Workshops that run CNC plasma and flame cutting tables need a powered lifter that carries the torch and keeps it at the right height above the plate. Plates warp as they heat, so the height is corrected all through the cut. Before each pierce the lifter also has to find the plate by touching it, and the torch must then rest on the plate with no more than the moving weight.

The lifter hangs upright on the table's cross slide, in metal dust and spatter. It must stop by itself at both ends of its travel and still be able to drive back. A failed end sensor may cost a cheap part, not the drive.

A specialist maker of cutting-table equipment will sell it through dealers, who fit it to many tables, so mounting and plug are fixed. Dealers should be able to change worn parts with ordinary keys. The maker is a small machining shop. It has no grinder and cannot pay for dies or moulds.

| Item | Target or limit |
|---|---|
| Torch load | 10 kg |
| Stroke | 150 mm |
| Speed | 2,000 mm/min |
| Torch diameter | 25 to 35 mm |
| Body, retracted, torch and clamp apart | 550 mm long, 150 mm wide, 95 mm out from the mounting face |
| Mass | 6 kg at most |
| Mounting | four M6 screws, 68 mm along the travel by 65 mm across |
| Supply | reversing 24 V DC from the table's height controller, 1.8 A at most |
| Connection | one four-pin plug: two pins for drive power, two for a plate-touch contact |
| Volume | 800 a year |
| Works cost | 250 EUR at most |

## Design

## What hangs on the lifter

The torch weighs 98 N. Carriage, ram and clamp add about 1.5 kg, so the drive lifts 11.5 kg × 9.81 = 113 N. At 33 mm/s that is under 4 W. The harder load is tilt: a 35 mm torch hangs 98 mm from the lift axis, which gives 98 N × 0.098 m = 9.6 N m.

## Four layout choices

| Choice | Alternative | Why the alternative loses |
|---|---|---|
| Motor in line with the screw | Motor beside or in front of the frame | Its 60 mm flange beside a 125 mm frame makes 185 mm, against 150. In front, 80 + 60 = 140 mm, against 95. |
| Round ram through one bearing | Carriage on an open rail | 150 mm of travel and a 60 mm carriage leave a 210 mm slot to seal against dust. The ram needs one round seal. |
| Ball screw 16 × 5 | Trapezoidal screw 16 × 4 | At about 36 % efficiency, 20 W × 0.81 × 0.36 / 0.033 m/s = 177 N, little above 113 N plus drag. It would hold without power. |
| Screw thrust taken in the gearhead | Own bearing block for the screw | One more bored piece to align, with its bearings. The cost aim decides. |

In line, the retracted lifter is 499 mm long over cover and ram, so the length limit pays for the small section.

## Lift drive

A 24 V, 20 W gear motor with 7.56:1 turns the screw at 401 rpm. With a 5 mm lead that is 2,003 mm/min. The motor is wound for 3,030 rpm at rated load, because 3,000 rpm would give only 1,983 mm/min.

| Part of the load path | Needed | Available |
|---|---|---|
| Motor, gears, screw | 113 N + 152 N of brake drag = 265 N, plus seal drag | 20 W × 0.81 × 0.9 / 0.033 m/s = 440 N, rated 400 N |
| Two 708 bearings in the gearhead | 650 N, the stall force at 1.8 A before the brake's drag | 1,400 N |
| Motor plate at its screw row | 650 N × 40 mm = 26 N m | 26 MPa on 94 mm of net width, 8 mm thick; 6061-T6 yields at about 240 MPa |

The coupling is rigid because the screw, and so the torch, hangs from it. The screw's lower end is free inside the ram. The nut has 0.2 mm of side play at each flat to take up misalignment.

## Finding the plate

The nut isn't bolted tight. Its flange lies in a slot of the crosshead and slides on two shoulder pins. The carriage hangs on the flange by weight. When the torch lands, the carriage stops and the nut runs on for up to 7 mm, pressing the lever of a switch on the yoke. Until the flange meets the pin heads, the plate carries only the moving weight.

The flange's flats stay between the slot and the yoke's window, both 40.4 mm wide, so the nut can't turn during the float.

## Carrying the tilt

Two 10 mm rods guide the crosshead and a 59 mm long ball bearing guides the 25 mm ram. At the bottom of the stroke their bearing centres are only 99 mm apart, so each end takes 9.6 N m / 0.099 m = 97 N. The rods bend by about 0.15 mm at worst.

The ram's bore of 19 mm clears the 16 mm screw. Its section modulus is 1,022 mm³, so the tilt stresses it to 9.4 MPa.

## Stopping on two power wires

The plug has no pins for end sensors. Two normally closed limit switches therefore sit in the motor line. A diode across each blocks one direction only, so the drive can back away. A second diode on each shorts the coasting motor, which should stop within 2 mm, an estimate still to be tested.

If the upper switch fails, a steel dog under the yoke meets a rubber buffer 5 mm further on, before the nut reaches the coupling. At the bottom the yoke meets the ram bearing's flange after 7 mm.

## Dust

A bent cover closes the frame and shields the motor. A vented bellows covers the ram, a plug closes its end, and the linear bearings and nut have seals.

## Pieces and how they are made

At 800 a year and without dies, plate is milled. Without a grinder, every surface that balls run on is bought: shafting, rolled C7 screw, nut and bearings.

| Piece | Material | Process and what it asks |
|---|---|---|
| Base | 6061-T6 | Milled, 10 mm; ends drilled in a jig. Its length alone sets the frame |
| Motor plate, bearing plate | 6061-T6 | Milled, 8 mm; main bore and rod seats bored together |
| Guide rods, ram | hardened shaft steel | Cut, faced; ram bored through to 19 mm, and to 20 mm for its plug; thread only in the rod's soft core |
| Crosshead | 6061-T6 | Milled, all bores in one set-up |
| Yoke | 6061-T6 | Milled; slits cut last so the bore can close |
| Float pins | stainless 303 | Turned, sockets broached |
| Limit dog | 42CrMo4 | Turned, broached, hardened and tempered |
| Coupling | stainless 303 | Turned, both bores in one chucking, then slit |
| Cover | 5052-H32, 1.5 mm | Laser cut, four 45° bends, powder coated |
| Clamp arm, torch strap | 6061-T6 | Milled; the vee keeps the cutter's radius |

Motor, switches, diodes, buffer, bellows, connector and fasteners are also bought.

## Cable, assembly and service

The motor's wires stay on the frame. Only the touch switch moves, so one 4.5 mm sleeved cable runs along the base and loops back to the yoke with a 15 mm bend.

1. Fit dowels, limit switches, buffer and clips to the base.
2. Build the carriage round the screw: crosshead, bushings, nut, float pins, yoke, ram, coupling.
3. Fit ram bearing and rods to the bearing plate, slide the carriage on, and screw the plate to the base.
4. Add the motor plate with motor and socket. The rods slide in it, so they can't strain the frame; set screws lock them afterwards. The coupling is tightened last.
5. Wire, grease and set the limits. Each switch swings 5° either way about one screw.
6. Fit bellows, then cover and clamp on the table.

Eight M3 screws release the cover for service.

## Check against the brief

| Target | Verdict |
|---|---|
| 10 kg | Met: 265 N with the brake's drag, against 400 N rated |
| 150 mm stroke | Met: 150 mm between limits |
| 2,000 mm/min | Met: 2,003 at rated motor speed, since 2,000 / 5 × 7.56 = 3,024 rpm is needed and 3,030 ordered. At 10 kg the motor is below its rated load and may run faster; to be tested |
| Torches 25 to 35 mm | Met: both flanks of vee and strap bear from 20 to 38 mm |
| 550 × 150 × 95 mm | Met: 499 × 134 × 82 mm, with cover and screw heads. The brake behind the motor takes 10 mm of the length |
| 6 kg | Met: 5 kg |
| M6 mounting | Met: four threads through the 10 mm base, 68 × 65 mm apart |
| 24 V, 1.8 A, four pins | Met: the 24 V motor is rated 1.2 A; two pins carry its power and two the touch contact |
| Touch with moving weight only | To be tested: if the switch trips with its lever flat, that is after 5.4 mm, leaving 1.6 mm to stop. The search should run slowly |
| Stops itself, drives back | To be tested |
| Failed end sensor | Missed: the blow at the top is estimated at 1.3 to 1.5 kN, while the gearhead bearings are good for 1.4 kN and the coupling's clamp screws alone hold 0.9 kN. The buffer is renewed afterwards. At the bottom no rubber softens the blow, and the two float pins and the gearhead's circlip carry it. A second switch with its own diodes must trip at most 1 mm after each limit switch: that leaves 5 − 1 = 4 mm to the buffer, twice the estimated stop. Its place on the base, its wires and a setting of its own have to be worked out |
| Dust and spatter | To be tested, also spatter on the bellows' rubber-coated fabric; the cover is open at its top end, above the motor and its brake, behind the motor, and at the 52 × 42 mm window by the plug. Which of these openings must be closed has to be settled before release |
| Continuous correction | Life to be tested, also of the cable's tight bend and of the brake, which rubs at every correction |
| Ordinary keys | Missed for the electrics: a new motor, limit switch or touch switch has to be soldered in. The mechanical parts need hexagon keys and a cross-head driver, and the bellows a new cable tie. The motor's lead, the touch switch and each limit switch with its diodes must get plug-in connectors, whose places among the wires have to be worked out |
| No dies, moulds or grinder | Met: the made pieces are cut, milled, turned, broached or bent, and all ball tracks are bought |
| 800 a year, 250 EUR | Not costed; machining times and part prices must be added up before release. Milled plate, rolled screw, stock guide rods and gearhead thrust bearings serve it |

The main trade-off is holding without power. The ball screw doesn't lock, and the plug has no pins to release a brake. Motor drag alone should hold a torch of about 6 kg, an estimate, and a 10 kg torch would sink slowly. So the motor carries a friction brake on its rear shaft end, which always drags and needs no pin. To hold the full 113 N by itself it needs 113 N × 5 mm / 2π / 7.56 = 11.9 N mm. It is ordered for 12 to 16 N mm, which is 114 to 152 N at the screw. Lifting then takes up to 113 + 152 = 265 N plus seal drag, and fine height correction has to be tested with it. Until the brake's life is tested, a 10 kg torch must still be lowered before unplugging. The table's stop relay must cut the supply and join the two motor pins; whether the tables can do so has still to be asked of the maker. The lifter also works only upright, since weight closes the float.

Second limit switches and plug-in connectors are not yet in the model that follows: no release without them.

design.py (build123d, millimetres) builds the pieces and their assembly, and ends with product, the parts list, where each made piece names the folder of its shop programs. Part 1 of 2:

FILE: design.py
"""Torch height lifter for a CNC plasma or flame cutter: 150 mm stroke, 10 kg, 2,000 mm/min.

It lies on its mounting face, motor at -x; in service +x points down. Pieces that sit on the lift
axis are built with Z along that axis, X across the frame and Y away from the base.
"""
from math import acos, cos, degrees, pi, radians, sin, sqrt, tan

from build123d import *


# ---- Shop standards
PITCH = {2: 0.4, 2.5: 0.45, 3: 0.5, 4: 0.7, 5: 0.8, 6: 1.0}
TAP_DRILL = {2: 1.6, 2.5: 2.05, 3: 2.5, 4: 3.3, 5: 4.2, 6: 5.0}
CLEAR = {2.5: 2.9, 3: 3.4, 4: 4.5, 5: 5.5}
LEAD_IN = 0.5
SLIP = 0.02  # a reamed or bored seat over its shaft
DOWEL_D, DOWEL_L = 4, 16  # ISO 2338
DOWEL_TIGHT, DOWEL_SLIP, DOWEL_DEPTH = 3.98, 4.02, 10
DOWEL_SLOT = 1  # one dowel of each end plate stands in a slot, which takes up the error of their pitch

# ---- Metric threads
MOUNT_M, MOTOR_M, YOKE_M, PINCH_M, CLIP_M, SWITCH_M = 6, 4, 5, 5, 3, 2
FRAME_M, ROD_M, COVER_M, CLAMP_M, COUPLING_M, SET_M, PIN_M, DOG_M, BUFFER_M = 5, 5, 3, 5, 2.5, 4, 4, 5, 6

# ---- Frame
FRAME_L, FRAME_W, FRAME_H = 292, 125, 80
BASE_T, PLATE_T, CORNER = 10, 8, 10
BASE_L = FRAME_L - 2 * PLATE_T
AXIS_Z = 45
MOUNT_X, MOUNT_ALONG, MOUNT_ACROSS = 188, 68, 65  # four M6 for the host machine's slide
FRAME_SCREW_Y, FRAME_DOWEL_Y, FRAME_TAP = (-52, -18, 18, 52), (-35, 35), 14
COVER_SCREW_Z, COVER_TAP = (20, 52), 6.5
ROD_D, ROD_Y = 10, 47
# The base alone sets the frame's length. Each rod is screwed into its seat in the bearing plate, and slides in the motor plate until a set screw locks it.
ROD_SEAT, ROD_TAP, ROD_X, ROD_SET_L = 3, 13, 1, 10
ROD_L = FRAME_L - PLATE_T + ROD_SEAT - ROD_X

LIFT_UP, LIFT_DOWN, FLOAT = -10, 140, 7

# ---- Gear motor, 60 mm frame: four M4 on a 70 mm circle, pilot 24, shaft 8 with a flat
MOTOR_L, MOTOR_D = 105, 49
REAR_CAP_L, CAN_L, FRONT_CAP_L = 12, 59, 7
CASE_D, CASE_L, CASE_BEVEL = 60, 22, 3
MOTOR_BORE, CASE_BORE, CASE_WALL = 44, 52, 4
FLANGE_T, FLANGE_ROUND, MOTOR_PCD = 5, 81, 70
PILOT_D, PILOT_L = 24, 6
SHAFT_D, SHAFT_L, FLAT_DEPTH = 8, 25, 0.5
CAN_Z = REAR_CAP_L - MOTOR_L
FRONT_CAP_Z = CAN_Z + CAN_L
CASE_Z = FRONT_CAP_Z + FRONT_CAP_L
LUG = Vector(14, -24.5)  # where the lead leaves the rear cap
MOTOR_LEAD_D = 5
ROTOR_D, ROTOR_SHAFT_D, ROTOR_SLOTS, STACK_Z, STACK_L = 32, 5, 12, -78, 36
COMMUTATOR_D, COMMUTATOR_Z, BRUSH_Z, TIE_BOLT_R = 12, -95, -90, 19.5
ROTOR_BEARING = (5, 16, 5)  # 625
OUTPUT_BEARING = (8, 22, 7)  # 708 angular contact, a pair back to back, good for 1.4 kN of thrust either way
ROTOR_BEARING_Z, OUTPUT_BEARING_Z = (-102, FRONT_CAP_Z), (-10, -1)
DRAG_D, DRAG_L, DRAG_WALL, LINING_AF, LINING_T = 32, 10, 1.5, 24, 3  # friction brake on the armature's rear end, clear of the tie bolts
DRAG_DISC_D, DRAG_DISC_T, DRAG_DISC_Z = 20, 2, -MOTOR_L - 3
LINING_Z = DRAG_DISC_Z - 0.05 - LINING_T
CIRCLIP_Z, CIRCLIP_T, CIRCLIP_D, CIRCLIP_GROOVE = PILOT_L + 0.03, 0.8, 11, 7.6  # DIN 471 for a shaft of 8
MODULE, PINION_TEETH, WHEEL_TEETH, TOOTH_SHIFT, BACKLASH = 0.6, 12, 33, 0.3, 0.08  # two spur stages
GEAR_CENTRES = MODULE * (PINION_TEETH + WHEEL_TEETH) / 2
STAGE_RATIO = WHEEL_TEETH / PINION_TEETH
STAGE_Z, GEAR_W, GEAR_PIN_D = (-22, -16), 5, 3

# ---- Coupling
COUPLING_X, COUPLING_TURN, COUPLING_D, COUPLING_L, COUPLING_SLIT = 11, -25, 20, 30, 1
COUPLING_SCREW_Z, COUPLING_SCREW_R, COUPLING_SEAT, COUPLING_CBORE = (4, 10.5, 19.5, 26), 7.3, 3, 5
SET_SCREW_Z, SET_SCREW_L, SET_SCREW_TURN = (7.25, 22.75), 5, -90  # opposite the long slit, where a key reaches them in the closed frame

# ---- Ball screw 1605 with a flanged nut of the SFU pattern
SCREW_D, LEAD = 16, 5
THREAD_L, JOURNAL_D, JOURNAL_L = 221, 10, 14
SCREW_X = COUPLING_X + COUPLING_L
BALL_D, BALL_CIRCLE, TRACK_D, CIRCUIT_BALLS = 3.175, 16.6, 3.3, 13
NUT_D, NUT_L, NUT_BORE = 28, 42, 17.2
NUT_FLANGE_D, NUT_FLANGE_T, NUT_FLATS, NUT_PCD = 48, 10, 40, 38
GREASE_ANGLE, RETURN_D, RETURN_ANGLE, RETURN_Z = 112, 10, 75, 23.5
WIPER_D, WIPER_T = 22, 2.5
WIPER_Z = (LEAD_IN, NUT_L - LEAD_IN - WIPER_T)

# ---- Linear bearings: shaft, outside, length, flange round, square and thickness, hole circle, screw, ball, rows
LMK10 = dict(d=ROD_D, outside=19, length=29, round=39, square=29, flange=6, pcd=29, screw=4, ball=2, rows=4)
LMK25 = dict(d=25, outside=40, length=59, round=62, square=50, flange=8, pcd=51, screw=5, ball=4, rows=6)

# ---- Carriage
HEAD_X, HEAD_W, HEAD_T, HEAD_ABOVE = 58, 123, 15, 25
HEAD_BELOW = 20  # passes over the upper limit switch, its diodes and the cables
SLOT_W, SLOT_DEPTH = 40.4, 8
HEAD_HOLE = 24  # lets the turning coupling and its screws in
NUT_X = HEAD_X + HEAD_T - SLOT_DEPTH
YOKE_X = HEAD_X + HEAD_T
YOKE_W, YOKE_H, YOKE_L, YOKE_BAR = 72, 35, 56, 12
YOKE_SCREW_X, YOKE_SCREW_Y, YOKE_TAP = 27.5, 10, 12
YOKE_LIP, YOKE_LIP_D = 2, 20  # the ram's shoulder
YOKE_RELIEF, PINCH_X = 0.8, -18
YOKE_SLIT = 1.5
BAR_Z = YOKE_L - YOKE_BAR / 2
RAM_D, RAM_L, RAM_CHAMFER = LMK25["d"], 272, 1
RAM_BORE = 19
CUP_D, CUP_H, CUP_WALL, CUP_TIGHT, CUP_SEAT = 20, 6, 0.8, 0.08, 7  # a cup plug keeps cutting dust off the screw
RAM_X = YOKE_X + YOKE_L - YOKE_BAR + YOKE_LIP
PIN_D, PIN_L, PIN_HEAD_D, PIN_HEAD_L = 5, NUT_FLANGE_T + FLOAT, 7, 5
STUD_L, STUD_NECK_L, STUD_NECK_D, KEY_AF, KEY_DEPTH = 7, 1.5, {4: 3, 5: 3.8}, {4: 3, 5: 4}, 2.5  # by the stud's thread
DOG_D, DOG_L, DOG_X, DOG_TAP = 12, 16, 14, 8.5  # works both limit switches

# ---- Top stop, on the base under the nut: should the upper limit fail, the dog runs into it before the nut can jam on the coupling
BUFFER_D, BUFFER_H, BUFFER_SLEEVE_D, BUFFER_BORE, BUFFER_GAP = 24, 8, 9, 6.4, 5
BUFFER = (YOKE_X + BAR_Z + LIFT_UP - BUFFER_GAP - (DOG_D + BUFFER_D) / 2, DOG_X)

# ---- Lever microswitch 20 x 10 x 6.4, holes 9.5 apart: X along it, Y toward the lever
SWITCH_L, SWITCH_H, SWITCH_T, SWITCH_TOP, SWITCH_HOLES = 20, 10, 6.4, 6.7, 9.5
TERMINAL_X, TERMINAL_L, TERMINAL_T = 8, 4, 0.6
LEVER_PIVOT, LEVER_L, LEVER_W, LEVER_T, LEVER_ANGLE, LEVER_SWING = Vector(-8.5, 8.6), 26, 4, 0.3, 12, 17
RIVET_X, RIVET_D = -1.2, 1.8
SWITCH_TAP = 6.5
LIMIT_APART, LIMIT_Y, LIMIT_TURN = 136, 31, 14
# Each limit switch is set by swinging it 5 degrees either way about its inner screw; the outer one has a slot, and a nut behind it
SETTING_L, SETTING_W, SETTING_WEB, NUT_SLOT_L, NUT_SLOT_W = 1.8, 2.5, 3.5, 4, 4.15
LEVER_RISE = LEVER_PIVOT.Y + LEVER_L * sin(radians(LEVER_ANGLE)) + LEVER_T / 2
TOUCH_X, TOUCH_Z = -27.75, round(NUT_X + NUT_FLANGE_T + LEVER_RISE - YOKE_X, 1)  # on the yoke, its lever on the nut's flange
DIODE_D, DIODE_L, DIODE_LEAD, DIODE_REACH, DIODE_TILT = 9, 9, 1.3, 8, 12
BRAKE_D, BRAKE_L, BRAKE_LEAD, BRAKE_RISE, BRAKE_REACH = 2.7, 5.2, 0.8, 4, 13  # 1N4007 on each limit switch's middle terminal
SLEEVE_END, SLEEVE_WALL = 17, 0.3  # heat-shrink over that diode, its free lead and the end of its wire

# ---- Connector GX12, grommet and cable clips
SOCKET_Y, SOCKET_Z, SOCKET_D, SOCKET_HOLE, SOCKET_PINS, SOCKET_CUPS = 49, 63, 12, 12.2, 3.6, 13
SOCKET_THREAD, SOCKET_RECESS_D, SOCKET_RECESS = 8, 18, 3  # the plate is thinned for the socket's short thread
GROMMET_Y, GROMMET_Z, GROMMET_HOLE, GROMMET_LIP = 42, 22, 8, 1.5
CABLE_D, WIRE_D = 4.5, 1.6
CLIP_W, CLIP_T, CLIP_REACH, CLIP_TAP = 9.5, 1, 7.5, 7
BASE_CLIPS = ((19, -40, 90), (95.5, 53, 180), (19, 40, 90))  # x, y and the way it is turned
YOKE_EYE_Y, YOKE_EYE_Z = 11, 27
YOKE_CLIP_SLOPE, YOKE_CLIPS_APART = 45, 28  # a second clip leads the moving cable under the rod
LOOP_X, LOOP_Y, LOOP_R = 205, -58, 15  # that cable's bight, its run along the base, and its bend

# ---- Bellows
BELLOWS_D, BELLOWS_L, FOLDS, FOLD_PITCH = 72, 81, 16, 3.4
BELLOWS_ROOT, BELLOWS_WALL, CUFF_WALL, BIG_CUFF_L = 50, 0.8, 2.5, 7
CUFF_STRETCH = 0.6  # each cuff is that much smaller than what it grips
VENT_D, VENT_R = 3, 29  # two vents face the bearing plate, away from the dust
TIE_W, TIE_T = 3.6, 0.8

# ---- Cover, a channel over the end plates that runs on over the motor
COVER_L, COVER_T, COVER_R, COVER_PLAY, COVER_LIFT = 410, 1.5, 1.5, 0.3, 1
COVER_HOLE = 4  # takes up the scatter of two bends
WINDOW_X, WINDOW_Z, WINDOW_L, WINDOW_H, WINDOW_R = -28, 43, 52, 42, 8  # for the fingers, in the side wall by the plug

# ---- Torch clamp, for torches of 20 to 38 mm: X from the ram's axis toward the torch
ARM_TAIL, ARM_REACH, ARM_W, ARM_T = 24, 90, 46, 16
SEAT_W, SEAT_L, SEAT_H, NECK_W, NECK_L, VEE_W = 55, 20, 36, 36, 15, 33
VEE_R = 7.5  # the root of the 90 degree vee keeps the cutter's radius
ARM_SLIT, ARM_RELIEF_X, ARM_RELIEF_D = 5, 28, 10
ARM_SCREW_X, ARM_CBORE, ARM_CBORE_DEPTH = -17.5, 9.5, 6
# The strap bridges the torch and bears on it with both flanks. Its screws take 1.5 N m, which grips with about 2 kN; it yields from 3 N m.
STRAP_EAR, STRAP_FOOT, STRAP_VEE, STRAP_ANGLE, STRAP_R = 7, 16, 8.5, 35, 15
STRAP_SCREW_Y, STRAP_SCREW_Z, STRAP_SCREW_L = 23, (7, 29), 40

# ---- Hole patterns
UP = (Align.CENTER, Align.CENTER, Align.MIN)
DOWN = (Align.CENTER, Align.CENTER, Align.MAX)


def square_of(pcd):
    return [(x * pcd / sqrt(8), y * pcd / sqrt(8)) for x, y in ((1, 1), (-1, 1), (-1, -1), (1, -1))]


RODS = [(-ROD_Y, 0), (ROD_Y, 0)]
FRAME_SCREWS = [(y, BASE_T / 2 - AXIS_Z) for y in FRAME_SCREW_Y]
FRAME_DOWELS = [(y, BASE_T / 2 - AXIS_Z) for y in FRAME_DOWEL_Y]
BUSHING_SCREWS = [(rod + x, y) for rod, _ in RODS for x, y in square_of(LMK10["pcd"])]
YOKE_SCREWS = [(x * YOKE_SCREW_X, y * YOKE_SCREW_Y) for x in (-1, 1) for y in (-1, 1)]
YOKE_DOWELS = [(-YOKE_SCREW_X, 0), (YOKE_SCREW_X, 0)]
FLOAT_PINS = square_of(NUT_PCD)[::2]
SOCKET, GROMMET = (SOCKET_Y, SOCKET_Z - AXIS_Z), (GROMMET_Y, GROMMET_Z - AXIS_Z)
MOUNT_HOLES = [(MOUNT_X + x * MOUNT_ALONG / 2, y * MOUNT_ACROSS / 2) for x in (-1, 1) for y in (-1, 1)]
SWITCH_SCREWS = [Pos(-SWITCH_HOLES / 2, 0), Pos(SWITCH_HOLES / 2, 0)]
LIMIT_SEATS = [Pos(MOUNT_X + way * LIMIT_APART / 2, LIMIT_Y, BASE_T) * Rot(0, 0, 90 - way * (90 + LIMIT_TURN)) for way in (-1, 1)]
TOUCH_SEAT = Location(Plane((TOUCH_X, YOKE_H / 2, TOUCH_Z), x_dir=(1, 0, 0), z_dir=(0, 1, 0)))
SETTING_SEATS = [seat * SWITCH_SCREWS[1] * Rot(0, 0, 90) for seat in LIMIT_SEATS]  # X along the slot
YOKE_CABLE_WAY = Location(Plane((-YOKE_W / 2, YOKE_EYE_Y, YOKE_EYE_Z), x_dir=(0, 0, 1), z_dir=(-1, 0, 0))) * Rot(0, 0, -YOKE_CLIP_SLOPE)
YOKE_CLIP_SEATS = [YOKE_CABLE_WAY * Pos(along, -CLIP_REACH) for along in (0, YOKE_CLIPS_APART)]


def facing(x, y, z, normal):
    """A place on a face, with Z out of the metal."""
    return Location(Plane((x, y, z), z_dir=normal))


def drill(d, depth):
    Cylinder(d / 2, depth, align=DOWN, mode=Mode.SUBTRACT)


def tap(d, depth):
    """A blind thread, drilled three pitches deeper."""
    drill(d, depth)
    drill(TAP_DRILL[d], depth + 3 * PITCH[d])


def lead_in(d):
    Cone(d / 2, d / 2 + LEAD_IN, LEAD_IN, align=DOWN, mode=Mode.SUBTRACT)


def disc(d, start, end, mode=Mode.ADD):
    with Locations((0, 0, start)):
        Cylinder(d / 2, end - start, align=UP, mode=mode)


def slot(length, width, z=0):
    """A slot along X, with its ends' centres that far apart."""
    with BuildSketch(Plane.XY.offset(z)) as outline:
        SlotCenterToCenter(length, width)
    return outline.sketch


def turned(*points):
    """The half section through (radius, z) points, to be revolved about Z."""
    with BuildSketch(Plane.XZ) as section:
        with BuildLine():
            Polyline(*points, close=True)
        make_face()
    return section.sketch


def hexagon(across_flats, z):
    with BuildSketch(Plane.XY.offset(z)) as outline:
        RegularPolygon(across_flats / 2, 6, major_radius=False)
    return outline.sketch


# ======================================================================== made pieces
def make_base():
    """X is measured from the motor plate's outer face, so the base begins one plate further on."""
    with BuildPart() as base:
        with Locations((FRAME_L / 2, 0)):
            Box(BASE_L, FRAME_W, BASE_T, align=UP)
        with Locations([(x, y, BASE_T) for x, y in MOUNT_HOLES]):
            drill(MOUNT_M, BASE_T)
        with Locations([(x, y, BASE_T) for x, y, _ in BASE_CLIPS]):
            drill(CLIP_M, BASE_T)
        with Locations((*BUFFER, BASE_T)):
            drill(BUFFER_M, BASE_T)
        with Locations([seat * SWITCH_SCREWS[0] for seat in LIMIT_SEATS]):
            tap(SWITCH_M, SWITCH_TAP)
        for seat in SETTING_SEATS:
            extrude(seat * slot(SETTING_L, SETTING_W), amount=-BASE_T, mode=Mode.SUBTRACT)
            extrude(seat * slot(NUT_SLOT_L, NUT_SLOT_W, -SETTING_WEB), amount=-BASE_T, mode=Mode.SUBTRACT)  # keeps an M2 nut from turning
        for x, way in ((PLATE_T, -1), (FRAME_L - PLATE_T, 1)):
            with Locations([facing(x, y, BASE_T / 2, (way, 0, 0)) for y in FRAME_SCREW_Y]):
                tap(FRAME_M, FRAME_TAP)
            with Locations([facing(x, y, BASE_T / 2, (way, 0, 0)) for y in FRAME_DOWEL_Y]):
                drill(DOWEL_TIGHT, DOWEL_DEPTH)
    return base.part


PLATE_OUTLINE = [(-FRAME_W / 2, -AXIS_Z), (FRAME_W / 2, -AXIS_Z), (FRAME_W / 2, FRAME_H - AXIS_Z - CORNER), (FRAME_W / 2 - CORNER, FRAME_H - AXIS_Z),
                 (CORNER - FRAME_W / 2, FRAME_H - AXIS_Z), (-FRAME_W / 2, FRAME_H - AXIS_Z - CORNER)]


def end_plate(round_dowel, slotted_dowel):
    """What both end plates share; the outer face is z = 0."""
    with BuildPart() as plate:
        with BuildSketch():
            Polygon(*PLATE_OUTLINE, align=None)
        extrude(amount=PLATE_T)
        with Locations((0, 0, PLATE_T)):
            with Locations(RODS):
                drill(ROD_D + SLIP, ROD_SEAT)
                lead_in(ROD_D + SLIP)
            with Locations(FRAME_SCREWS):
                drill(CLEAR[FRAME_M], PLATE_T)
            with Locations(round_dowel):
                drill(DOWEL_SLIP, PLATE_T)
                lead_in(DOWEL_SLIP)
        extrude(Pos(slotted_dowel) * slot(DOWEL_SLOT, DOWEL_SLIP), amount=PLATE_T, mode=Mode.SUBTRACT)
        extrude(Pos(slotted_dowel) * slot(DOWEL_SLOT, DOWEL_SLIP, PLATE_T - LEAD_IN), amount=LEAD_IN, taper=-45, mode=Mode.SUBTRACT)
        with Locations([facing(way * FRAME_W / 2, z - AXIS_Z, PLATE_T / 2, (way, 0, 0)) for way in (-1, 1) for z in COVER_SCREW_Z]):
            tap(COVER_M, COVER_TAP)
    return plate.part


def make_motor_plate():
    with BuildPart() as plate:
        add(end_plate(*FRAME_DOWELS))
        with Locations((0, 0, PLATE_T)):
            drill(PILOT_D + SLIP, PLATE_T)
            with Locations(RODS):
                drill(ROD_D + SLIP, PLATE_T)
            with Locations(square_of(MOTOR_PCD)):
                drill(CLEAR[MOTOR_M], PLATE_T)
            with Locations(SOCKET):
                drill(SOCKET_HOLE, PLATE_T)
            with Locations(GROMMET):
                drill(GROMMET_HOLE, PLATE_T)
        with Locations([facing(way * FRAME_W / 2, 0, PLATE_T / 2, (way, 0, 0)) for way in (-1, 1)]):
            drill(SET_M, FRAME_W / 2 - ROD_Y)
        with Locations(Rot(180, 0, 0)):
            lead_in(PILOT_D + SLIP)
        with Locations(Pos(SOCKET) * Rot(180, 0, 0)):
            drill(SOCKET_RECESS_D, SOCKET_RECESS)
    return plate.part


def make_bearing_plate():
    """It faces the motor plate, so that both round dowel holes lie on one side of the base."""
    with BuildPart() as plate:
        add(end_plate(*reversed(FRAME_DOWELS)))
        with Locations((0, 0, PLATE_T)):  # seat and screws of an LMK25UU
            drill(LMK25["outside"] + SLIP, PLATE_T)
            lead_in(LMK25["outside"] + SLIP)
            with Locations(square_of(LMK25["pcd"])):
                drill(LMK25["screw"], PLATE_T)
            with Locations(RODS):
                drill(CLEAR[ROD_M], PLATE_T)
    return plate.part


def make_guide_rod():
    with BuildPart() as rod:
        Cylinder(ROD_D / 2, ROD_L, align=UP)
        chamfer(rod.edges().filter_by(GeomType.CIRCLE), LEAD_IN)
        with Locations((0, 0, ROD_L)):
            tap(ROD_M, ROD_TAP)
    return rod.part


def make_crosshead():
    with BuildPart() as head:
        with Locations((0, -HEAD_BELOW)):
            Box(HEAD_W, HEAD_BELOW + HEAD_ABOVE, HEAD_T, align=(Align.CENTER, Align.MIN, Align.MIN))
        with Locations((0, 0, HEAD_T)):
            Box(SLOT_W, 2 * HEAD_ABOVE, SLOT_DEPTH, align=DOWN, mode=Mode.SUBTRACT)  # takes the flats of the nut's flange
            drill(HEAD_HOLE, HEAD_T)
            with Locations(RODS):  # seats of two LMK10UU
                drill(LMK10["outside"] + SLIP, HEAD_T)
            with Locations(BUSHING_SCREWS):
                drill(LMK10["screw"], HEAD_T)
            with Locations(FLOAT_PINS):
                drill(PIN_M, HEAD_T)
            with Locations(YOKE_SCREWS):
                drill(CLEAR[YOKE_M], HEAD_T)
            with Locations(YOKE_DOWELS):
                drill(DOWEL_TIGHT, HEAD_T)
        with Locations([Pos(rod) * Rot(180, 0, 0) for rod in RODS]):
            lead_in(LMK10["outside"] + SLIP)
    return head.part


def make_yoke():
    window = YOKE_L - YOKE_BAR
    with BuildPart() as yoke:
        Box(YOKE_W, YOKE_H, YOKE_L, align=UP)
        Box(SLOT_W, YOKE_H, window, align=UP, mode=Mode.SUBTRACT)
        with Locations((0, 0, YOKE_L)):
            drill(RAM_D + SLIP, YOKE_BAR - YOKE_LIP)
            lead_in(RAM_D + SLIP)
            drill(YOKE_LIP_D, YOKE_BAR)
        with Locations(facing(PINCH_X, YOKE_H / 2, BAR_Z, (0, 1, 0))):
            drill(CLEAR[PINCH_M], YOKE_H / 2)
            drill(PINCH_M, YOKE_H)
        # The slit opens the bore; the relief frees the upper jaw from its leg.
        with Locations((0, 0, window - YOKE_RELIEF)):
            Box(YOKE_W / 2, YOKE_SLIT, YOKE_BAR + YOKE_RELIEF, align=(Align.MAX, Align.CENTER, Align.MIN), mode=Mode.SUBTRACT)
            Box(YOKE_W / 2, YOKE_H / 2, YOKE_RELIEF, align=(Align.MAX, Align.MIN, Align.MIN), mode=Mode.SUBTRACT)
        with Locations([Pos(at) * Rot(180, 0, 0) for at in YOKE_SCREWS]):
            tap(YOKE_M, YOKE_TAP)
        with Locations([Pos(at) * Rot(180, 0, 0) for at in YOKE_DOWELS]):
            drill(DOWEL_SLIP, DOWEL_DEPTH)
        with Locations([TOUCH_SEAT * hole for hole in SWITCH_SCREWS]):
            tap(SWITCH_M, SWITCH_TAP)
        with Locations(YOKE_CLIP_SEATS):
            tap(CLIP_M, CLIP_TAP)
        with Locations(facing(DOG_X, -YOKE_H / 2, BAR_Z, (0, -1, 0))):
            tap(DOG_M, DOG_TAP)
    return yoke.part


def make_ram():
    with BuildPart() as ram:
        Cylinder(RAM_D / 2, RAM_L, align=UP)
        chamfer(ram.edges().filter_by(GeomType.CIRCLE), RAM_CHAMFER)
        disc(RAM_BORE, 0, RAM_L, Mode.SUBTRACT)
        with Locations(Rot(180, 0, 0)):
            lead_in(RAM_BORE)
        with Locations((0, 0, RAM_L)):
            drill(CUP_D, CUP_SEAT)
            lead_in(CUP_D)
    return ram.part


def stud(d):
    """The half section of a threaded stud below z = 0, with its relief."""
    neck = STUD_NECK_D[d] / 2
    return [(0, -STUD_L), (d / 2 - LEAD_IN, -STUD_L), (d / 2, LEAD_IN - STUD_L), (d / 2, -STUD_NECK_L), (neck, -STUD_NECK_L), (neck, 0)]


def key_socket(d, top):
    """A hexagon socket with chip room under it."""
    extrude(hexagon(KEY_AF[d], top), amount=-KEY_DEPTH, mode=Mode.SUBTRACT)
    disc(KEY_AF[d], top - KEY_DEPTH - LEAD_IN, top, Mode.SUBTRACT)


def make_float_pin():
    """A shoulder screw on which the nut's flange slides; its head ends the float."""
    top = PIN_L + PIN_HEAD_L
    with BuildPart() as pin:
        revolve(turned(*stud(PIN_M), (PIN_D / 2, 0), (PIN_D / 2, PIN_L), (PIN_HEAD_D / 2, PIN_L), (PIN_HEAD_D / 2, top - LEAD_IN), (PIN_HEAD_D / 2 - LEAD_IN, top), (0, top)), Axis.Z)
        key_socket(PIN_M, top)
    return pin.part


def make_limit_dog():
    """It is also the pin of the top stop: hardened and tempered to 32 HRC, and tightened with 4 N m."""
    with BuildPart() as dog:
        revolve(turned(*stud(DOG_M), (DOG_D / 2, 0), (DOG_D / 2, DOG_L - LEAD_IN), (DOG_D / 2 - LEAD_IN, DOG_L), (0, DOG_L)), Axis.Z)
        key_socket(DOG_M, DOG_L)
    return dog.part


SET_SCREW_SEATS = [Rot(0, 0, SET_SCREW_TURN) * facing(0, -COUPLING_D / 2, z, (0, -1, 0)) for z in SET_SCREW_Z]


def make_coupling():
    with BuildPart() as sleeve:
        Cylinder(COUPLING_D / 2, COUPLING_L, align=UP)
        chamfer(sleeve.edges().filter_by(GeomType.CIRCLE), LEAD_IN)
        with Locations(Rot(180, 0, 0)):
            drill(SHAFT_D + SLIP, COUPLING_L)
            lead_in(SHAFT_D + SLIP)
        with Locations((0, 0, COUPLING_L)):
            drill(JOURNAL_D + SLIP, COUPLING_L / 2)
            lead_in(JOURNAL_D + SLIP)
        with Locations([facing(COUPLING_SCREW_R, COUPLING_D / 2, z, (0, 1, 0)) for z in COUPLING_SCREW_Z]):
            drill(COUPLING_CBORE, COUPLING_D / 2 - COUPLING_SEAT)
            drill(CLEAR[COUPLING_M], COUPLING_D / 2)
            drill(COUPLING_M, COUPLING_D)
        with Locations(SET_SCREW_SEATS):
            drill(SET_M, COUPLING_D / 2)
        # The long slit lets both bores close; the cross slit parts the two upper jaws.
        Box(COUPLING_D / 2, COUPLING_SLIT, COUPLING_L, align=(Align.MIN, Align.CENTER, Align.MIN), mode=Mode.SUBTRACT)
        with Locations((0, 0, COUPLING_L / 2)):
            Box(COUPLING_D, COUPLING_D / 2, COUPLING_SLIT, align=(Align.CENTER, Align.MIN, Align.CENTER), mode=Mode.SUBTRACT)
    return sleeve.part


def cover_line(offset):
    """The corners of the cover's section, that far outside the end plates."""
    side, top, slant = FRAME_W / 2 + offset, FRAME_H + offset, offset * tan(pi / 8)
    half = [(side, COVER_LIFT), (side, FRAME_H - CORNER + slant), (FRAME_W / 2 - CORNER + slant, top)]
    return half + [(-y, z) for y, z in reversed(half)]


COVER_HOLES = [(x, z) for x in (PLATE_T / 2, FRAME_L - PLATE_T / 2) for z in COVER_SCREW_Z]


def make_cover():
    """Built where it sits on the frame."""
    inside, outside = cover_line(COVER_PLAY), cover_line(COVER_PLAY + COVER_T)
    with BuildPart() as cover:
        with BuildSketch(Plane.YZ.offset(FRAME_L - COVER_L)):
            with BuildLine():
                FilletPolyline(*inside, radius=COVER_R)
                FilletPolyline(*outside, radius=COVER_R + COVER_T)
                Line(inside[0], outside[0])
                Line(inside[-1], outside[-1])
            make_face()
        extrude(amount=COVER_L)
        with Locations([facing(x, FRAME_W, z, (0, 1, 0)) for x, z in COVER_HOLES]):
            drill(COVER_HOLE, 2 * FRAME_W)
        with BuildSketch(Plane.XZ):
            with Locations((WINDOW_X, WINDOW_Z)):
                RectangleRounded(WINDOW_L, WINDOW_H, WINDOW_R)
        extrude(amount=-FRAME_W, mode=Mode.SUBTRACT)
    return cover.part


ARM_HALF = [(-ARM_TAIL, -ARM_W / 2), (ARM_REACH - SEAT_L, -ARM_W / 2), (ARM_REACH - SEAT_L, -SEAT_W / 2), (ARM_REACH, -SEAT_W / 2), (ARM_REACH, -VEE_W / 2)]
ARM_OUTLINE = [*ARM_HALF, (ARM_REACH - VEE_W / 2, 0), *[(x, -y) for x, y in reversed(ARM_HALF)]]
STRAP_SCREWS = [(y, z) for y in (-STRAP_SCREW_Y, STRAP_SCREW_Y) for z in STRAP_SCREW_Z]


def make_clamp_arm():
    with BuildPart() as arm:
        with BuildSketch() as outline:
            Polygon(*ARM_OUTLINE, align=None)
            fillet([v for v in outline.vertices() if abs(v.Y) < 1e-6], VEE_R)
            with Locations([(ARM_REACH - SEAT_L - NECK_L / 2, way * (NECK_W + SEAT_L) / 2) for way in (-1, 1)]):
                Rectangle(NECK_L, SEAT_L, mode=Mode.SUBTRACT)  # room for the strap's screws
            Circle((RAM_D + SLIP) / 2, mode=Mode.SUBTRACT)
            with Locations((ARM_RELIEF_X, 0)):
                Circle(ARM_RELIEF_D / 2, mode=Mode.SUBTRACT)
                Rectangle(ARM_RELIEF_X + ARM_TAIL, ARM_SLIT, align=(Align.MAX, Align.CENTER), mode=Mode.SUBTRACT)
        extrude(amount=SEAT_H)
        with Locations((ARM_REACH - SEAT_L, 0, ARM_T)):  # only the torch's seat keeps the full height
            Box(ARM_REACH + ARM_TAIL, SEAT_W, SEAT_H, align=(Align.MAX, Align.CENTER, Align.MIN), mode=Mode.SUBTRACT)
        with Locations(Pos(0, 0, ARM_T), Rot(180, 0, 0)):
            lead_in(RAM_D + SLIP)
        with Locations(facing(ARM_SCREW_X, ARM_W / 2, ARM_T / 2, (0, 1, 0))):
            drill(ARM_CBORE, ARM_CBORE_DEPTH)
            drill(CLEAR[CLAMP_M], ARM_W / 2)
            drill(CLAMP_M, ARM_W)
        with Locations([facing(ARM_REACH, y, z, (1, 0, 0)) for y, z in STRAP_SCREWS]):
            drill(CLAMP_M, SEAT_L)
    return arm.part


STRAP_SLOPE = tan(radians(STRAP_ANGLE))
STRAP_CROWN = (0, STRAP_EAR + STRAP_FOOT * STRAP_SLOPE)
STRAP_HALF = [(STRAP_VEE / STRAP_SLOPE, 0), (SEAT_W / 2, 0), (SEAT_W / 2, STRAP_EAR), (STRAP_FOOT, STRAP_EAR)]
STRAP_OUTLINE = [*STRAP_HALF, STRAP_CROWN, *[(-x, z) for x, z in reversed(STRAP_HALF)], (0, STRAP_VEE)]


def make_torch_strap():
    """Its ears lie on z = 0 and its arch spans X."""
    with BuildPart() as strap:
        with BuildSketch(Plane.XZ) as section:
            Polygon(*STRAP_OUTLINE, align=None)
            fillet(section.vertices().sort_by(Axis.Y)[-1], STRAP_R)
            fillet([v for v in section.vertices() if any((v.center() - Vector(at)).length < 1e-6 for at in ((0, STRAP_VEE), (STRAP_FOOT, STRAP_EAR), (-STRAP_FOOT, STRAP_EAR)))], VEE_R)
        extrude(amount=SEAT_H / 2, both=True)
        with Locations([(y, z - SEAT_H / 2, STRAP_EAR) for y, z in STRAP_SCREWS]):
            drill(CLEAR[CLAMP_M], STRAP_EAR)
    return strap.part


# ======================================================================== bought: gear motor, z = 0 on its mounting face
TIE_BOLTS = [(0, -TIE_BOLT_R), (0, TIE_BOLT_R)]


def gear_outline(teeth, z, tooth_at):
    """Involute teeth at height z, one of them pointing to the angle tooth_at; the pinions are shifted out, the wheels in."""
    shift, pressure = TOOTH_SHIFT * (1 if teeth == PINION_TEETH else -1), radians(20)
    pitch = MODULE * teeth / 2
    base, tip, root = pitch * cos(pressure), pitch + MODULE * (1 + shift), pitch - MODULE * (1.25 - shift)
    foot = max(base, root + 0.1)

    def flank(k, r, side):
        roll = acos(min(base / r, 1))
        half = (pi / 2 + 2 * shift * tan(pressure) - BACKLASH / MODULE) / teeth + tan(pressure) - pressure - tan(roll) + roll
        return Vector(r, 0).rotate(Axis.Z, tooth_at + 360 * k / teeth + side * degrees(half))

    with BuildSketch(Plane.XY.offset(z)) as outline:
        with BuildLine():
            for k in range(teeth):
                for side in (-1, 1):
                    ThreePointArc(flank(k, foot, side), flank(k, (foot + tip) / 2, side), flank(k, tip, side))
                Line(flank(k, tip, -1), flank(k, tip, 1))
                Polyline(flank(k, foot, 1), flank(k, root, 1), flank(k + 1, root, -1), flank(k + 1, foot, -1))
        make_face()
    return outline.sketch


def make_motor_can():
    with BuildPart() as can:
        disc(MOTOR_D, CAN_Z, FRONT_CAP_Z)
        disc(MOTOR_BORE, CAN_Z, FRONT_CAP_Z, Mode.SUBTRACT)
    return can.part


def make_rear_cap():
    _, seat, width = ROTOR_BEARING
    with BuildPart() as cap:
        disc(MOTOR_D, -MOTOR_L, CAN_Z)
        chamfer(cap.edges().sort_by(Axis.Z)[0], 0.8)
        with Locations(LUG):
            disc(MOTOR_LEAD_D + 4, 2 - MOTOR_L, CAN_Z)
        disc(MOTOR_D - 14, ROTOR_BEARING_Z[0] + width, CAN_Z, Mode.SUBTRACT)
        disc(seat, ROTOR_BEARING_Z[0], CAN_Z, Mode.SUBTRACT)
        disc(ROTOR_SHAFT_D + 1, -MOTOR_L, CAN_Z, Mode.SUBTRACT)  # the shaft runs through to the brake
        with Locations(TIE_BOLTS):
            disc(3, -MOTOR_L, CAN_Z, Mode.SUBTRACT)
            disc(6, -MOTOR_L, 2.5 - MOTOR_L, Mode.SUBTRACT)
    return cap.part


def make_brake_cup():
    """Its hexagon keeps the lining from turning."""
    with BuildPart() as cup:
        disc(DRAG_D, -MOTOR_L - DRAG_L, -MOTOR_L)
        extrude(hexagon(LINING_AF, -MOTOR_L), amount=DRAG_WALL - DRAG_L, mode=Mode.SUBTRACT)
    return cup.part


def make_brake_lining():
    with BuildPart() as lining:
        extrude(hexagon(LINING_AF, LINING_Z), amount=LINING_T)
        disc(8, LINING_Z, LINING_Z + LINING_T, Mode.SUBTRACT)
    return lining.part


def make_brake_spring():
    """A wave spring, drawn as the ring that it fills; it presses the lining on the armature's disc."""
    with BuildPart() as spring:
        disc(20, DRAG_WALL - DRAG_L - MOTOR_L, LINING_Z)
        disc(14, DRAG_WALL - DRAG_L - MOTOR_L, LINING_Z, Mode.SUBTRACT)
    return spring.part


def make_front_cap():
    _, seat, width = ROTOR_BEARING
    with BuildPart() as cap:
        disc(MOTOR_D, FRONT_CAP_Z, CASE_Z)
        disc(seat, FRONT_CAP_Z, FRONT_CAP_Z + width, Mode.SUBTRACT)
        disc(seat - 4, FRONT_CAP_Z, CASE_Z, Mode.SUBTRACT)
        with Locations(TIE_BOLTS):
            disc(3, FRONT_CAP_Z, CASE_Z, Mode.SUBTRACT)
    return cap.part


def make_tie_bolt():
    with BuildPart() as bolt:
        disc(5.5, 0.3 - MOTOR_L, 2.5 - MOTOR_L)
        disc(3, 2.5 - MOTOR_L, CASE_Z)
        with Locations((0, 0, -MOTOR_L)):
            Box(6, 0.8, 1.3, align=UP, mode=Mode.SUBTRACT)
    return bolt.part


def make_magnet():
    with BuildPart() as magnet:
        revolve(turned((ROTOR_D / 2 + 0.5, STACK_Z - 2), (MOTOR_BORE / 2, STACK_Z - 2), (MOTOR_BORE / 2, STACK_Z + STACK_L + 2), (ROTOR_D / 2 + 0.5, STACK_Z + STACK_L + 2)), Axis.Z, 130)
    return magnet.part


def make_brush_plate():
    with BuildPart() as plate:
        disc(MOTOR_BORE, CAN_Z, BRUSH_Z - 2)
        with Locations((0, 0, BRUSH_Z)):
            Box(MOTOR_BORE - 8, 7, 6)
            Box(MOTOR_BORE - 12, 5, 4, mode=Mode.SUBTRACT)
        disc(COMMUTATOR_D + 4, CAN_Z, BRUSH_Z + 3, Mode.SUBTRACT)
        with Locations(TIE_BOLTS):
            disc(3.4, CAN_Z, BRUSH_Z, Mode.SUBTRACT)
    return plate.part


def make_brush():
    with BuildPart() as brush:
        with Locations((0, 0, BRUSH_Z)):
            Box(MOTOR_BORE / 2 - 6, 5, 4, align=(Align.MIN, Align.CENTER, Align.CENTER))
        disc(COMMUTATOR_D + 0.1, CAN_Z, BRUSH_Z + 3, Mode.SUBTRACT)
    return brush.part


def rotor_slots():
    with BuildSketch(Plane.XY.offset(STACK_Z)) as slots:
        with PolarLocations(0, ROTOR_SLOTS):
            Polygon((7, -0.8), (14, -2.4), (14, 2.4), (7, 0.8), align=None)
    return slots.sketch


def make_armature():
    """Shaft, lamination stack, pinion and brake disc."""
    with BuildPart() as armature:
        disc(ROTOR_D, STACK_Z, STACK_Z + STACK_L)
        extrude(rotor_slots(), amount=STACK_L, mode=Mode.SUBTRACT)
        disc(ROTOR_SHAFT_D, DRAG_DISC_Z, STAGE_Z[0])
        disc(DRAG_DISC_D, DRAG_DISC_Z, DRAG_DISC_Z + DRAG_DISC_T)
        disc(ROTOR_SHAFT_D + 2, ROTOR_BEARING_Z[0] + ROTOR_BEARING[2] + 0.05, ROTOR_BEARING_Z[1] - 0.05)
        extrude(gear_outline(PINION_TEETH, STAGE_Z[0], -90), amount=GEAR_W)
    return armature.part


def make_winding():
    """Coils, end turns and commutator."""
    with BuildPart() as winding:
        disc(ROTOR_D - 3, STACK_Z - 6, STACK_Z)
        disc(ROTOR_D - 3, STACK_Z + STACK_L, STACK_Z + STACK_L + 6)
        rims = winding.edges().filter_by(GeomType.CIRCLE).sort_by(Axis.Z)
        fillet([rims[0], rims[-1]], 4)
        extrude(rotor_slots(), amount=STACK_L)
        disc(COMMUTATOR_D, COMMUTATOR_Z, STACK_Z)
        disc(ROTOR_SHAFT_D + 2, COMMUTATOR_Z, FRONT_CAP_Z, Mode.SUBTRACT)
    return winding.part


def make_ball_bearing(bore, outside, width, angular=False):
    """An angular contact bearing's outer ring has its one shoulder at z = 0."""
    middle, ball = (bore + outside) / 4, (outside - bore) * 0.14
    with BuildPart() as bearing:
        disc(outside, 0, width)
        disc(2 * middle + 1.3 * ball, 0, width, Mode.SUBTRACT)
        if angular:
            disc(2 * middle + 2.1 * ball, (width + ball) / 2, width, Mode.SUBTRACT)
        disc(2 * middle - 1.3 * ball, 0, width)
        disc(bore + 2 * SLIP, 0, width, Mode.SUBTRACT)
        with Locations((0, 0, width / 2)), PolarLocations(middle, 7):
            Sphere(ball)
    return bearing.part


def make_gear_case():
    with BuildPart() as case:
        disc(CASE_D, CASE_Z, CASE_Z + CASE_L)
        chamfer(case.edges().sort_by(Axis.Z)[0], CASE_BEVEL)
        disc(CASE_BORE, CASE_Z + CASE_WALL, CASE_Z + CASE_L, Mode.SUBTRACT)
        disc(10, CASE_Z, CASE_Z + CASE_L, Mode.SUBTRACT)
        with Locations((0, -GEAR_CENTRES)):  # the cluster gear's pin
            disc(GEAR_PIN_D, CASE_Z + CASE_WALL, -FLANGE_T)
            disc(2 * GEAR_PIN_D, CASE_Z + CASE_WALL, STAGE_Z[0] - 0.05)
    return case.part


def make_gear_flange():
    bore, seat, width = OUTPUT_BEARING
    with BuildPart() as flange:
        with BuildSketch():
            Rectangle(CASE_D, CASE_D)
            Circle(FLANGE_ROUND / 2, mode=Mode.INTERSECT)
            with Locations(square_of(MOTOR_PCD)):
                Circle(MOTOR_M / 2, mode=Mode.SUBTRACT)
        extrude(amount=-FLANGE_T)
        disc(CASE_BORE, OUTPUT_BEARING_Z[0], -FLANGE_T)
        disc(PILOT_D, 0, PILOT_L)
        for z in OUTPUT_BEARING_Z:
            disc(seat, z, z + width, Mode.SUBTRACT)
        disc(seat - 3, OUTPUT_BEARING_Z[0], PILOT_L, Mode.SUBTRACT)
        with Locations((0, -GEAR_CENTRES)):
            disc(GEAR_PIN_D, OUTPUT_BEARING_Z[0], -FLANGE_T, Mode.SUBTRACT)
    return flange.part


def make_cluster_gear():
    with BuildPart() as cluster:
        extrude(gear_outline(WHEEL_TEETH, STAGE_Z[0], -90), amount=GEAR_W)
        extrude(gear_outline(PINION_TEETH, STAGE_Z[0] + GEAR_W, 90), amount=OUTPUT_BEARING_Z[0] - STAGE_Z[0] - GEAR_W - 0.05)
        disc(GEAR_PIN_D + 2 * SLIP, STAGE_Z[0], 0, Mode.SUBTRACT)
    return cluster.part


def make_output_shaft():
    """With its wheel. The load hangs on the wheel's hub; a circlip beyond the two bearings takes the thrust the other way."""
    with BuildPart() as shaft:
        disc(SHAFT_D, STAGE_Z[1], SHAFT_L)
        chamfer(shaft.edges().sort_by(Axis.Z)[-1], LEAD_IN)
        extrude(gear_outline(WHEEL_TEETH, STAGE_Z[1], 90), amount=GEAR_W)
        disc(SHAFT_D + 2.5, STAGE_Z[1], OUTPUT_BEARING_Z[0] - 0.03)
        disc(SHAFT_D, CIRCLIP_Z, CIRCLIP_Z + CIRCLIP_T, Mode.SUBTRACT)
        disc(CIRCLIP_GROOVE, CIRCLIP_Z, CIRCLIP_Z + CIRCLIP_T)
        with Locations(Rot(0, 0, COUPLING_TURN + SET_SCREW_TURN) * Pos(0, FLAT_DEPTH - SHAFT_D / 2, COUPLING_X + 1)):
            Box(SHAFT_D, SHAFT_D, SHAFT_L, align=(Align.CENTER, Align.MAX, Align.MIN), mode=Mode.SUBTRACT)
    return shaft.part


def make_output_circlip():
    with BuildPart() as circlip:
        revolve(turned((CIRCLIP_GROOVE / 2, CIRCLIP_Z), (CIRCLIP_D / 2, CIRCLIP_Z), (CIRCLIP_D / 2, CIRCLIP_Z + CIRCLIP_T), (CIRCLIP_GROOVE / 2, CIRCLIP_Z + CIRCLIP_T)), Axis.Z, 330)
    return circlip.part


# ======================================================================== bought: ball screw and linear bearings
def track_turn():
    """One turn of the ball track, from +X at z = 0."""
    with BuildPart() as turn:
        with BuildLine():
            Helix(LEAD, LEAD, BALL_CIRCLE / 2)
        with BuildSketch(Plane.XZ):
            with Locations((BALL_CIRCLE / 2, 0)):
                Circle(TRACK_D / 2)
        sweep(is_frenet=True)
    return turn.part


def make_ball_screw():
    """The journal's shoulder is z = 0."""
    turn, first = track_turn(), (NUT_X - SCREW_X) % LEAD - 2 * LEAD
    with BuildPart() as screw:
        with Locations(Rot(0, 0, 30)):
            disc(SCREW_D, 0, THREAD_L)
        for k in range(int(THREAD_L / LEAD) + 4):
            with Locations((0, 0, first + k * LEAD)):
                add(turn, mode=Mode.SUBTRACT)
        revolve(turned((0, -JOURNAL_L), (JOURNAL_D / 2 - LEAD_IN, -JOURNAL_L), (JOURNAL_D / 2, LEAD_IN - JOURNAL_L), (JOURNAL_D / 2, 0), (0, 0)), Axis.Z)
        with Locations(Rot(0, 0, COUPLING_TURN + SET_SCREW_TURN) * Pos(0, FLAT_DEPTH - JOURNAL_D / 2, -2)):
            Box(JOURNAL_D, JOURNAL_D, JOURNAL_L, align=(Align.CENTER, Align.MAX, Align.MAX), mode=Mode.SUBTRACT)
    return screw.part


RETURNS = [Pos(0, 0, RETURN_Z + k * LEAD * 4 / 3) * Rot(0, 0, RETURN_ANGLE + 120 * k) for k in (-1, 0, 1)]


def make_ball_nut():
    turn = track_turn()
    with BuildPart() as nut:
        with BuildSketch():
            Circle(NUT_FLANGE_D / 2)
            Rectangle(NUT_FLATS, NUT_FLANGE_D, mode=Mode.INTERSECT)
            with Locations(square_of(NUT_PCD) + [(0, -NUT_PCD / 2), (0, NUT_PCD / 2)]):
                Circle(CLEAR[5] / 2, mode=Mode.SUBTRACT)
        extrude(amount=NUT_FLANGE_T)
        disc(NUT_D, 0, NUT_L)
        chamfer(nut.edges().sort_by(Axis.Z)[-1], LEAD_IN)
        with Locations(Rot(0, 0, 30)):
            disc(NUT_BORE, 0, NUT_L, Mode.SUBTRACT)
        for k in range(-1, int(NUT_L / LEAD) + 1):
            with Locations((0, 0, k * LEAD)):
                add(turn, mode=Mode.SUBTRACT)
        for z in WIPER_Z:
            disc(WIPER_D, z, z + WIPER_T, Mode.SUBTRACT)
            disc(WIPER_D - 1.5, z - LEAD_IN, z + WIPER_T + LEAD_IN, Mode.SUBTRACT)
        with Locations(Rot(0, 0, GREASE_ANGLE) * facing(NUT_FLANGE_D / 2, 0, NUT_FLANGE_T / 2, (1, 0, 0))):
            drill(5, 7)
        with Locations([at * facing(NUT_D / 2, 0, 0, (1, 0, 0)) for at in RETURNS]):
            drill(RETURN_D, NUT_D / 2 - 3)
    return nut.part


def make_ball_return():
    with BuildPart() as plug:
        Cylinder(NUT_D / 2, 2 * RETURN_D)
        Cylinder(NUT_BORE / 2, 2 * RETURN_D, mode=Mode.SUBTRACT)
        with Locations(Rot(0, 90, 0)):
            Cylinder(RETURN_D / 2, NUT_D, align=UP, mode=Mode.INTERSECT)
    return plug.part


def make_ball_circuit():
    """The loaded balls between the two mouths of one return."""
    step = 21.5
    with BuildPart() as balls:
        angles = [step * (k - (CIRCUIT_BALLS - 1) / 2) for k in range(CIRCUIT_BALLS)]
        with Locations([Rot(0, 0, 180 + a) * Pos(BALL_CIRCLE / 2, 0, LEAD * a / 360) for a in angles]):
            Sphere(BALL_D / 2)
    return balls.part


def make_wiper():
    with BuildPart() as wiper:
        disc(WIPER_D, 0, WIPER_T)
        disc(SCREW_D + 0.1, 0, WIPER_T, Mode.SUBTRACT)
    return wiper.part


def make_linear_sleeve(size):
    """The flange's seating face is z = 0."""
    start, end = -size["flange"], size["length"] - size["flange"]
    with BuildPart() as sleeve:
        with BuildSketch():
            Rectangle(size["square"], size["square"])
            Circle(size["round"] / 2, mode=Mode.INTERSECT)
        extrude(amount=start)
        disc(size["outside"], 0, end)
        chamfer(sleeve.edges().sort_by(Axis.Z)[-1], LEAD_IN)
        disc(size["d"] + 2 * (size["ball"] + SLIP), start, end, Mode.SUBTRACT)
        with Locations(square_of(size["pcd"])):
            disc(CLEAR[size["screw"]], start, 0, Mode.SUBTRACT)
            disc(1.5 * size["screw"] + 1.5, start, start + size["screw"], Mode.SUBTRACT)
    return sleeve.part


def row_of(size):
    """The number of loaded balls in a row, and the places of the rows."""
    middle = size["length"] / 2 - size["flange"]
    return int(0.65 * size["length"] / size["ball"]), [Rot(0, 0, 360 * (k + 0.5) / size["rows"]) * Pos((size["d"] + size["ball"]) / 2 + SLIP, 0, middle) for k in range(size["rows"])]


def make_linear_cage(size):
    """With a lip seal at each end."""
    start, end = 0.5 - size["flange"], size["length"] - size["flange"] - 0.5
    count, rows = row_of(size)
    with BuildPart() as cage:
        disc(size["d"] + 2 * (size["ball"] + SLIP), start, end)
        disc(size["d"] + 2 * SLIP, start, end, Mode.SUBTRACT)
        disc(size["d"] + 0.6, start + 2, end - 2, Mode.SUBTRACT)
        with Locations(rows):
            Box(2 * size["ball"], size["ball"] + 0.1, count * size["ball"], mode=Mode.SUBTRACT)
    return cage.part


def make_ball_row(size):
    count, _ = row_of(size)
    with BuildPart() as row:
        with Locations([(0, 0, 0.97 * size["ball"] * (k - (count - 1) / 2)) for k in range(count)]):
            Sphere(size["ball"] / 2)
    return row.part


# ======================================================================== bought: bellows and buffer
def fold_line(side):
    """One face of the folds, from the big cuff to the small one: side 1 is the outside, -1 the inside."""
    step, skin = FOLD_PITCH / 2, side * BELLOWS_WALL / 2
    crest, root = (BELLOWS_D - step - BELLOWS_WALL) / 2, (BELLOWS_ROOT + step + BELLOWS_WALL) / 2
    big, small = (d / 2 + (CUFF_WALL if side > 0 else -CUFF_STRETCH / 2) for d in (LMK25["outside"], RAM_D))
    flanks = [BIG_CUFF_L + BELLOWS_WALL / 2 + k * step + (skin if k % 2 else -skin) for k in range(2 * FOLDS)]
    with BuildLine() as line:
        Polyline((big, 0), (big, flanks[0]), (crest, flanks[0]))
        for k, (a, b) in enumerate(zip(flanks, flanks[1:])):
            turn, back, way = (root, crest, -1) if k % 2 else (crest, root, 1)
            ThreePointArc((turn, a), (turn + way * (b - a) / 2, (a + b) / 2), (turn, b))
            Line((turn, b), (small if b == flanks[-1] else back, b))
        Line((small, flanks[-1]), (small, BELLOWS_L))
    return line.line, (big, 0), (small, BELLOWS_L)


def make_bellows():
    """Closed up, as it sits; the big cuff grips the ram bearing's sleeve and the small one the ram."""
    (outside, outer_start, outer_end), (inside, inner_start, inner_end) = fold_line(1), fold_line(-1)
    with BuildPart() as bellows:
        with BuildSketch(Plane.XZ):
            with BuildLine():
                add([outside, inside])
                Line(outer_start, inner_start)
                Line(outer_end, inner_end)
            make_face()
        revolve(axis=Axis.Z)
        with PolarLocations(VENT_R, 2):
            disc(VENT_D, BIG_CUFF_L - 1, BIG_CUFF_L + BELLOWS_WALL, Mode.SUBTRACT)
    return bellows.part


def make_stop_buffer():
    with BuildPart() as buffer:
        disc(BUFFER_D, 0, BUFFER_H)
        fillet(buffer.edges().sort_by(Axis.Z)[-1], 1)
        disc(BUFFER_SLEEVE_D, 0, BUFFER_H, Mode.SUBTRACT)
    return buffer.part


def make_buffer_sleeve():
    with BuildPart() as sleeve:
        disc(BUFFER_SLEEVE_D, 0, BUFFER_H)
        disc(BUFFER_BORE, 0, BUFFER_H, Mode.SUBTRACT)
    return sleeve.part


# ======================================================================== bought: electrics
SWITCH_FOOT = SWITCH_TOP - SWITCH_H
PLUNGER_X = 6  # from the lever's pivot

def make_switch():
    with BuildPart() as switch:
        with BuildSketch():
            with Locations((0, SWITCH_TOP - SWITCH_H / 2)):
                RectangleRounded(SWITCH_L, SWITCH_H, 0.5)
            with Locations((LEVER_PIVOT.X, SWITCH_TOP)):
                RectangleRounded(3, 2 * (LEVER_PIVOT.Y - SWITCH_TOP + 1.2), 1)
            with Locations(SWITCH_SCREWS):
                Circle(1.15, mode=Mode.SUBTRACT)
            with Locations(LEVER_PIVOT):
                Circle(0.62, mode=Mode.SUBTRACT)
            with Locations((RIVET_X, 0)):
                Circle(RIVET_D / 2, mode=Mode.SUBTRACT)
        extrude(amount=SWITCH_T / 2, both=True)
        with Locations((0, SWITCH_TOP)):
            Box(SWITCH_L, SWITCH_H, LEVER_W + 0.1, align=(Align.CENTER, Align.MIN, Align.CENTER), mode=Mode.SUBTRACT)
        with Locations((LEVER_PIVOT.X + PLUNGER_X + 0.4, SWITCH_TOP)):
            Box(3, 4, 3, mode=Mode.SUBTRACT)
    return switch.part


def make_lever():
    """With its pivot, at the origin, and the plunger that it presses."""
    with BuildPart() as lever:
        Box(LEVER_L, LEVER_T, LEVER_W, align=(Align.MIN, Align.CENTER, Align.CENTER))
        Cylinder(0.6, SWITCH_T)
        with Locations((PLUNGER_X, 0)):
            Box(1.4, 3, 2.6, align=(Align.CENTER, Align.MAX, Align.CENTER))
    return lever.part


def make_switch_rivet():
    with BuildPart() as rivet:
        Cylinder(RIVET_D / 2, SWITCH_T)
    return rivet.part


def make_terminal():
    with BuildPart() as terminal:
        Box(TERMINAL_T, TERMINAL_L, 3, align=(Align.CENTER, Align.MAX, Align.CENTER))
    return terminal.part


def make_diode():
    """The ends of its leads lie on the X axis."""
    with BuildPart() as diode:
        with Locations(Pos(0, -DIODE_REACH) * Rot(0, 90, 0)):
            Cylinder(DIODE_D / 2, DIODE_L)
        fillet(diode.edges().filter_by(GeomType.CIRCLE), 0.6)
    return diode.part


def make_diode_lead():
    reach = TERMINAL_X - (TERMINAL_T + DIODE_LEAD) / 2
    with BuildPart() as lead:
        with BuildLine():
            FilletPolyline((reach, 0), (reach, -DIODE_REACH), (DIODE_L / 2, -DIODE_REACH), radius=1.5)
        with BuildSketch(Plane.XZ):
            with Locations((reach, 0)):
                Circle(DIODE_LEAD / 2)
        sweep()
    return lead.part


def make_brake_diode():
    with BuildPart() as diode:
        with Locations(Pos(BRAKE_REACH / 2, 0, BRAKE_RISE) * Rot(0, 90, 0)):
            Cylinder(BRAKE_D / 2, BRAKE_L)
            Cylinder(BRAKE_LEAD / 2, BRAKE_L, mode=Mode.SUBTRACT)
    return diode.part


def make_brake_leads():
    """Both leads as one wire through the body"""
    foot = (TERMINAL_T + BRAKE_LEAD) / 2
    with BuildPart() as leads:
        with BuildLine(Plane.XZ):
            FilletPolyline((foot, -1), (foot, BRAKE_RISE), (BRAKE_REACH, BRAKE_RISE), radius=1.5)
        with BuildSketch(Plane.XY.offset(-1)):
            with Locations((foot, 0)):
                Circle(BRAKE_LEAD / 2)
        sweep()
    return leads.part


def make_diode_sleeve():
    """As shrunk, along Z: on the brake diode's body, then down to its wire."""
    start, end = (BRAKE_REACH - BRAKE_L) / 2, (BRAKE_REACH + BRAKE_L) / 2
    inside = [(BRAKE_D / 2, start), (BRAKE_D / 2, end), (WIRE_D / 2, end + BRAKE_D), (WIRE_D / 2, SLEEVE_END)]
    with BuildPart() as sleeve:
        revolve(turned(*inside, *[(r + SLEEVE_WALL, z) for r, z in reversed(inside)]), Axis.Z)
    return sleeve.part


CONTACTS = [(x * SOCKET_PINS / 2, y * SOCKET_PINS / 2) for x, y in ((1, 1), (-1, 1), (1, -1), (-1, -1))]


def make_socket():
    """Its flange bears on z = 0."""
    with BuildPart() as shell:
        disc(SOCKET_D, -7, SOCKET_THREAD)
        disc(15, -1.5, 0)
        disc(9, -7, SOCKET_THREAD - 1, Mode.SUBTRACT)
        disc(8, -7, SOCKET_THREAD, Mode.SUBTRACT)
    return shell.part


def make_socket_insert():
    with BuildPart() as insert:
        disc(9, 0, SOCKET_THREAD - 1)
        disc(8, 0, SOCKET_THREAD + 1)
        with Locations(CONTACTS):
            disc(1.2, 0, SOCKET_THREAD + 1, Mode.SUBTRACT)
    return insert.part


def make_contact():
    with BuildPart() as contact:
        disc(1.2, -5, SOCKET_CUPS)
        disc(2, -0.4, 0)
        disc(2, SOCKET_THREAD + 1, SOCKET_CUPS)
    return contact.part


def make_socket_nut():
    with BuildPart() as nut:
        extrude(hexagon(15, 0), amount=2.5)
        disc(SOCKET_D, 0, 2.5, Mode.SUBTRACT)
    return nut.part


def make_plug():
    """Coupling ring with two grip bands, barrel and cable clamp; z = 0 as on the socket."""
    ring = [(7.2, -2.5), (7.2, -13), (7.7, -13.4), (7.7, -15.2), (7.2, -15.6), (7.2, -16.4), (7.7, -16.8), (7.7, -18.6), (7.2, -19)]
    barrel = [(6.3, -19), (6.3, -22), (5.6, -25), (4.2, -28), (4.2, -33.5), (2.7, -33.5), (2.7, -15), (0, -15)]
    with BuildPart() as plug:
        with BuildSketch(Plane.XZ):
            with Locations((0, -30.5)):
                SlotCenterToCenter(9.6, 5.4)
        extrude(amount=1.8, both=True)
        with Locations([facing(x, 1.8, -30.5, (0, 1, 0)) for x in (-4.8, 4.8)]):
            disc(3.8, -5, 1.8)
            with Locations((0, 0, 1.8)):
                Box(4, 0.6, 1.4, mode=Mode.SUBTRACT)
        revolve(turned((0, -0.5), (4.4, -0.5), (4.4, -7), (SOCKET_D / 2, -7), (SOCKET_D / 2, -2.5), *ring, *barrel), Axis.Z)
        disc(5.4, -34, -15, Mode.SUBTRACT)
        with Locations(CONTACTS):
            disc(1.25, -6, 0, Mode.SUBTRACT)
    return plug.part


def make_grommet():
    with BuildPart() as grommet:
        r, bore = GROMMET_HOLE / 2, MOTOR_LEAD_D / 2
        revolve(turned((bore, -1.5), (r + 1, -1.5), (r + 1.5, -1), (r + 1.5, 0), (r, 0), (r, PLATE_T), (r + 0.6, PLATE_T), (r - 0.5, PLATE_T + GROMMET_LIP), (bore, PLATE_T + GROMMET_LIP)), Axis.Z)
    return grommet.part


CLIP_EYE = Vector(0, CLIP_REACH, CLIP_T + CABLE_D / 2)
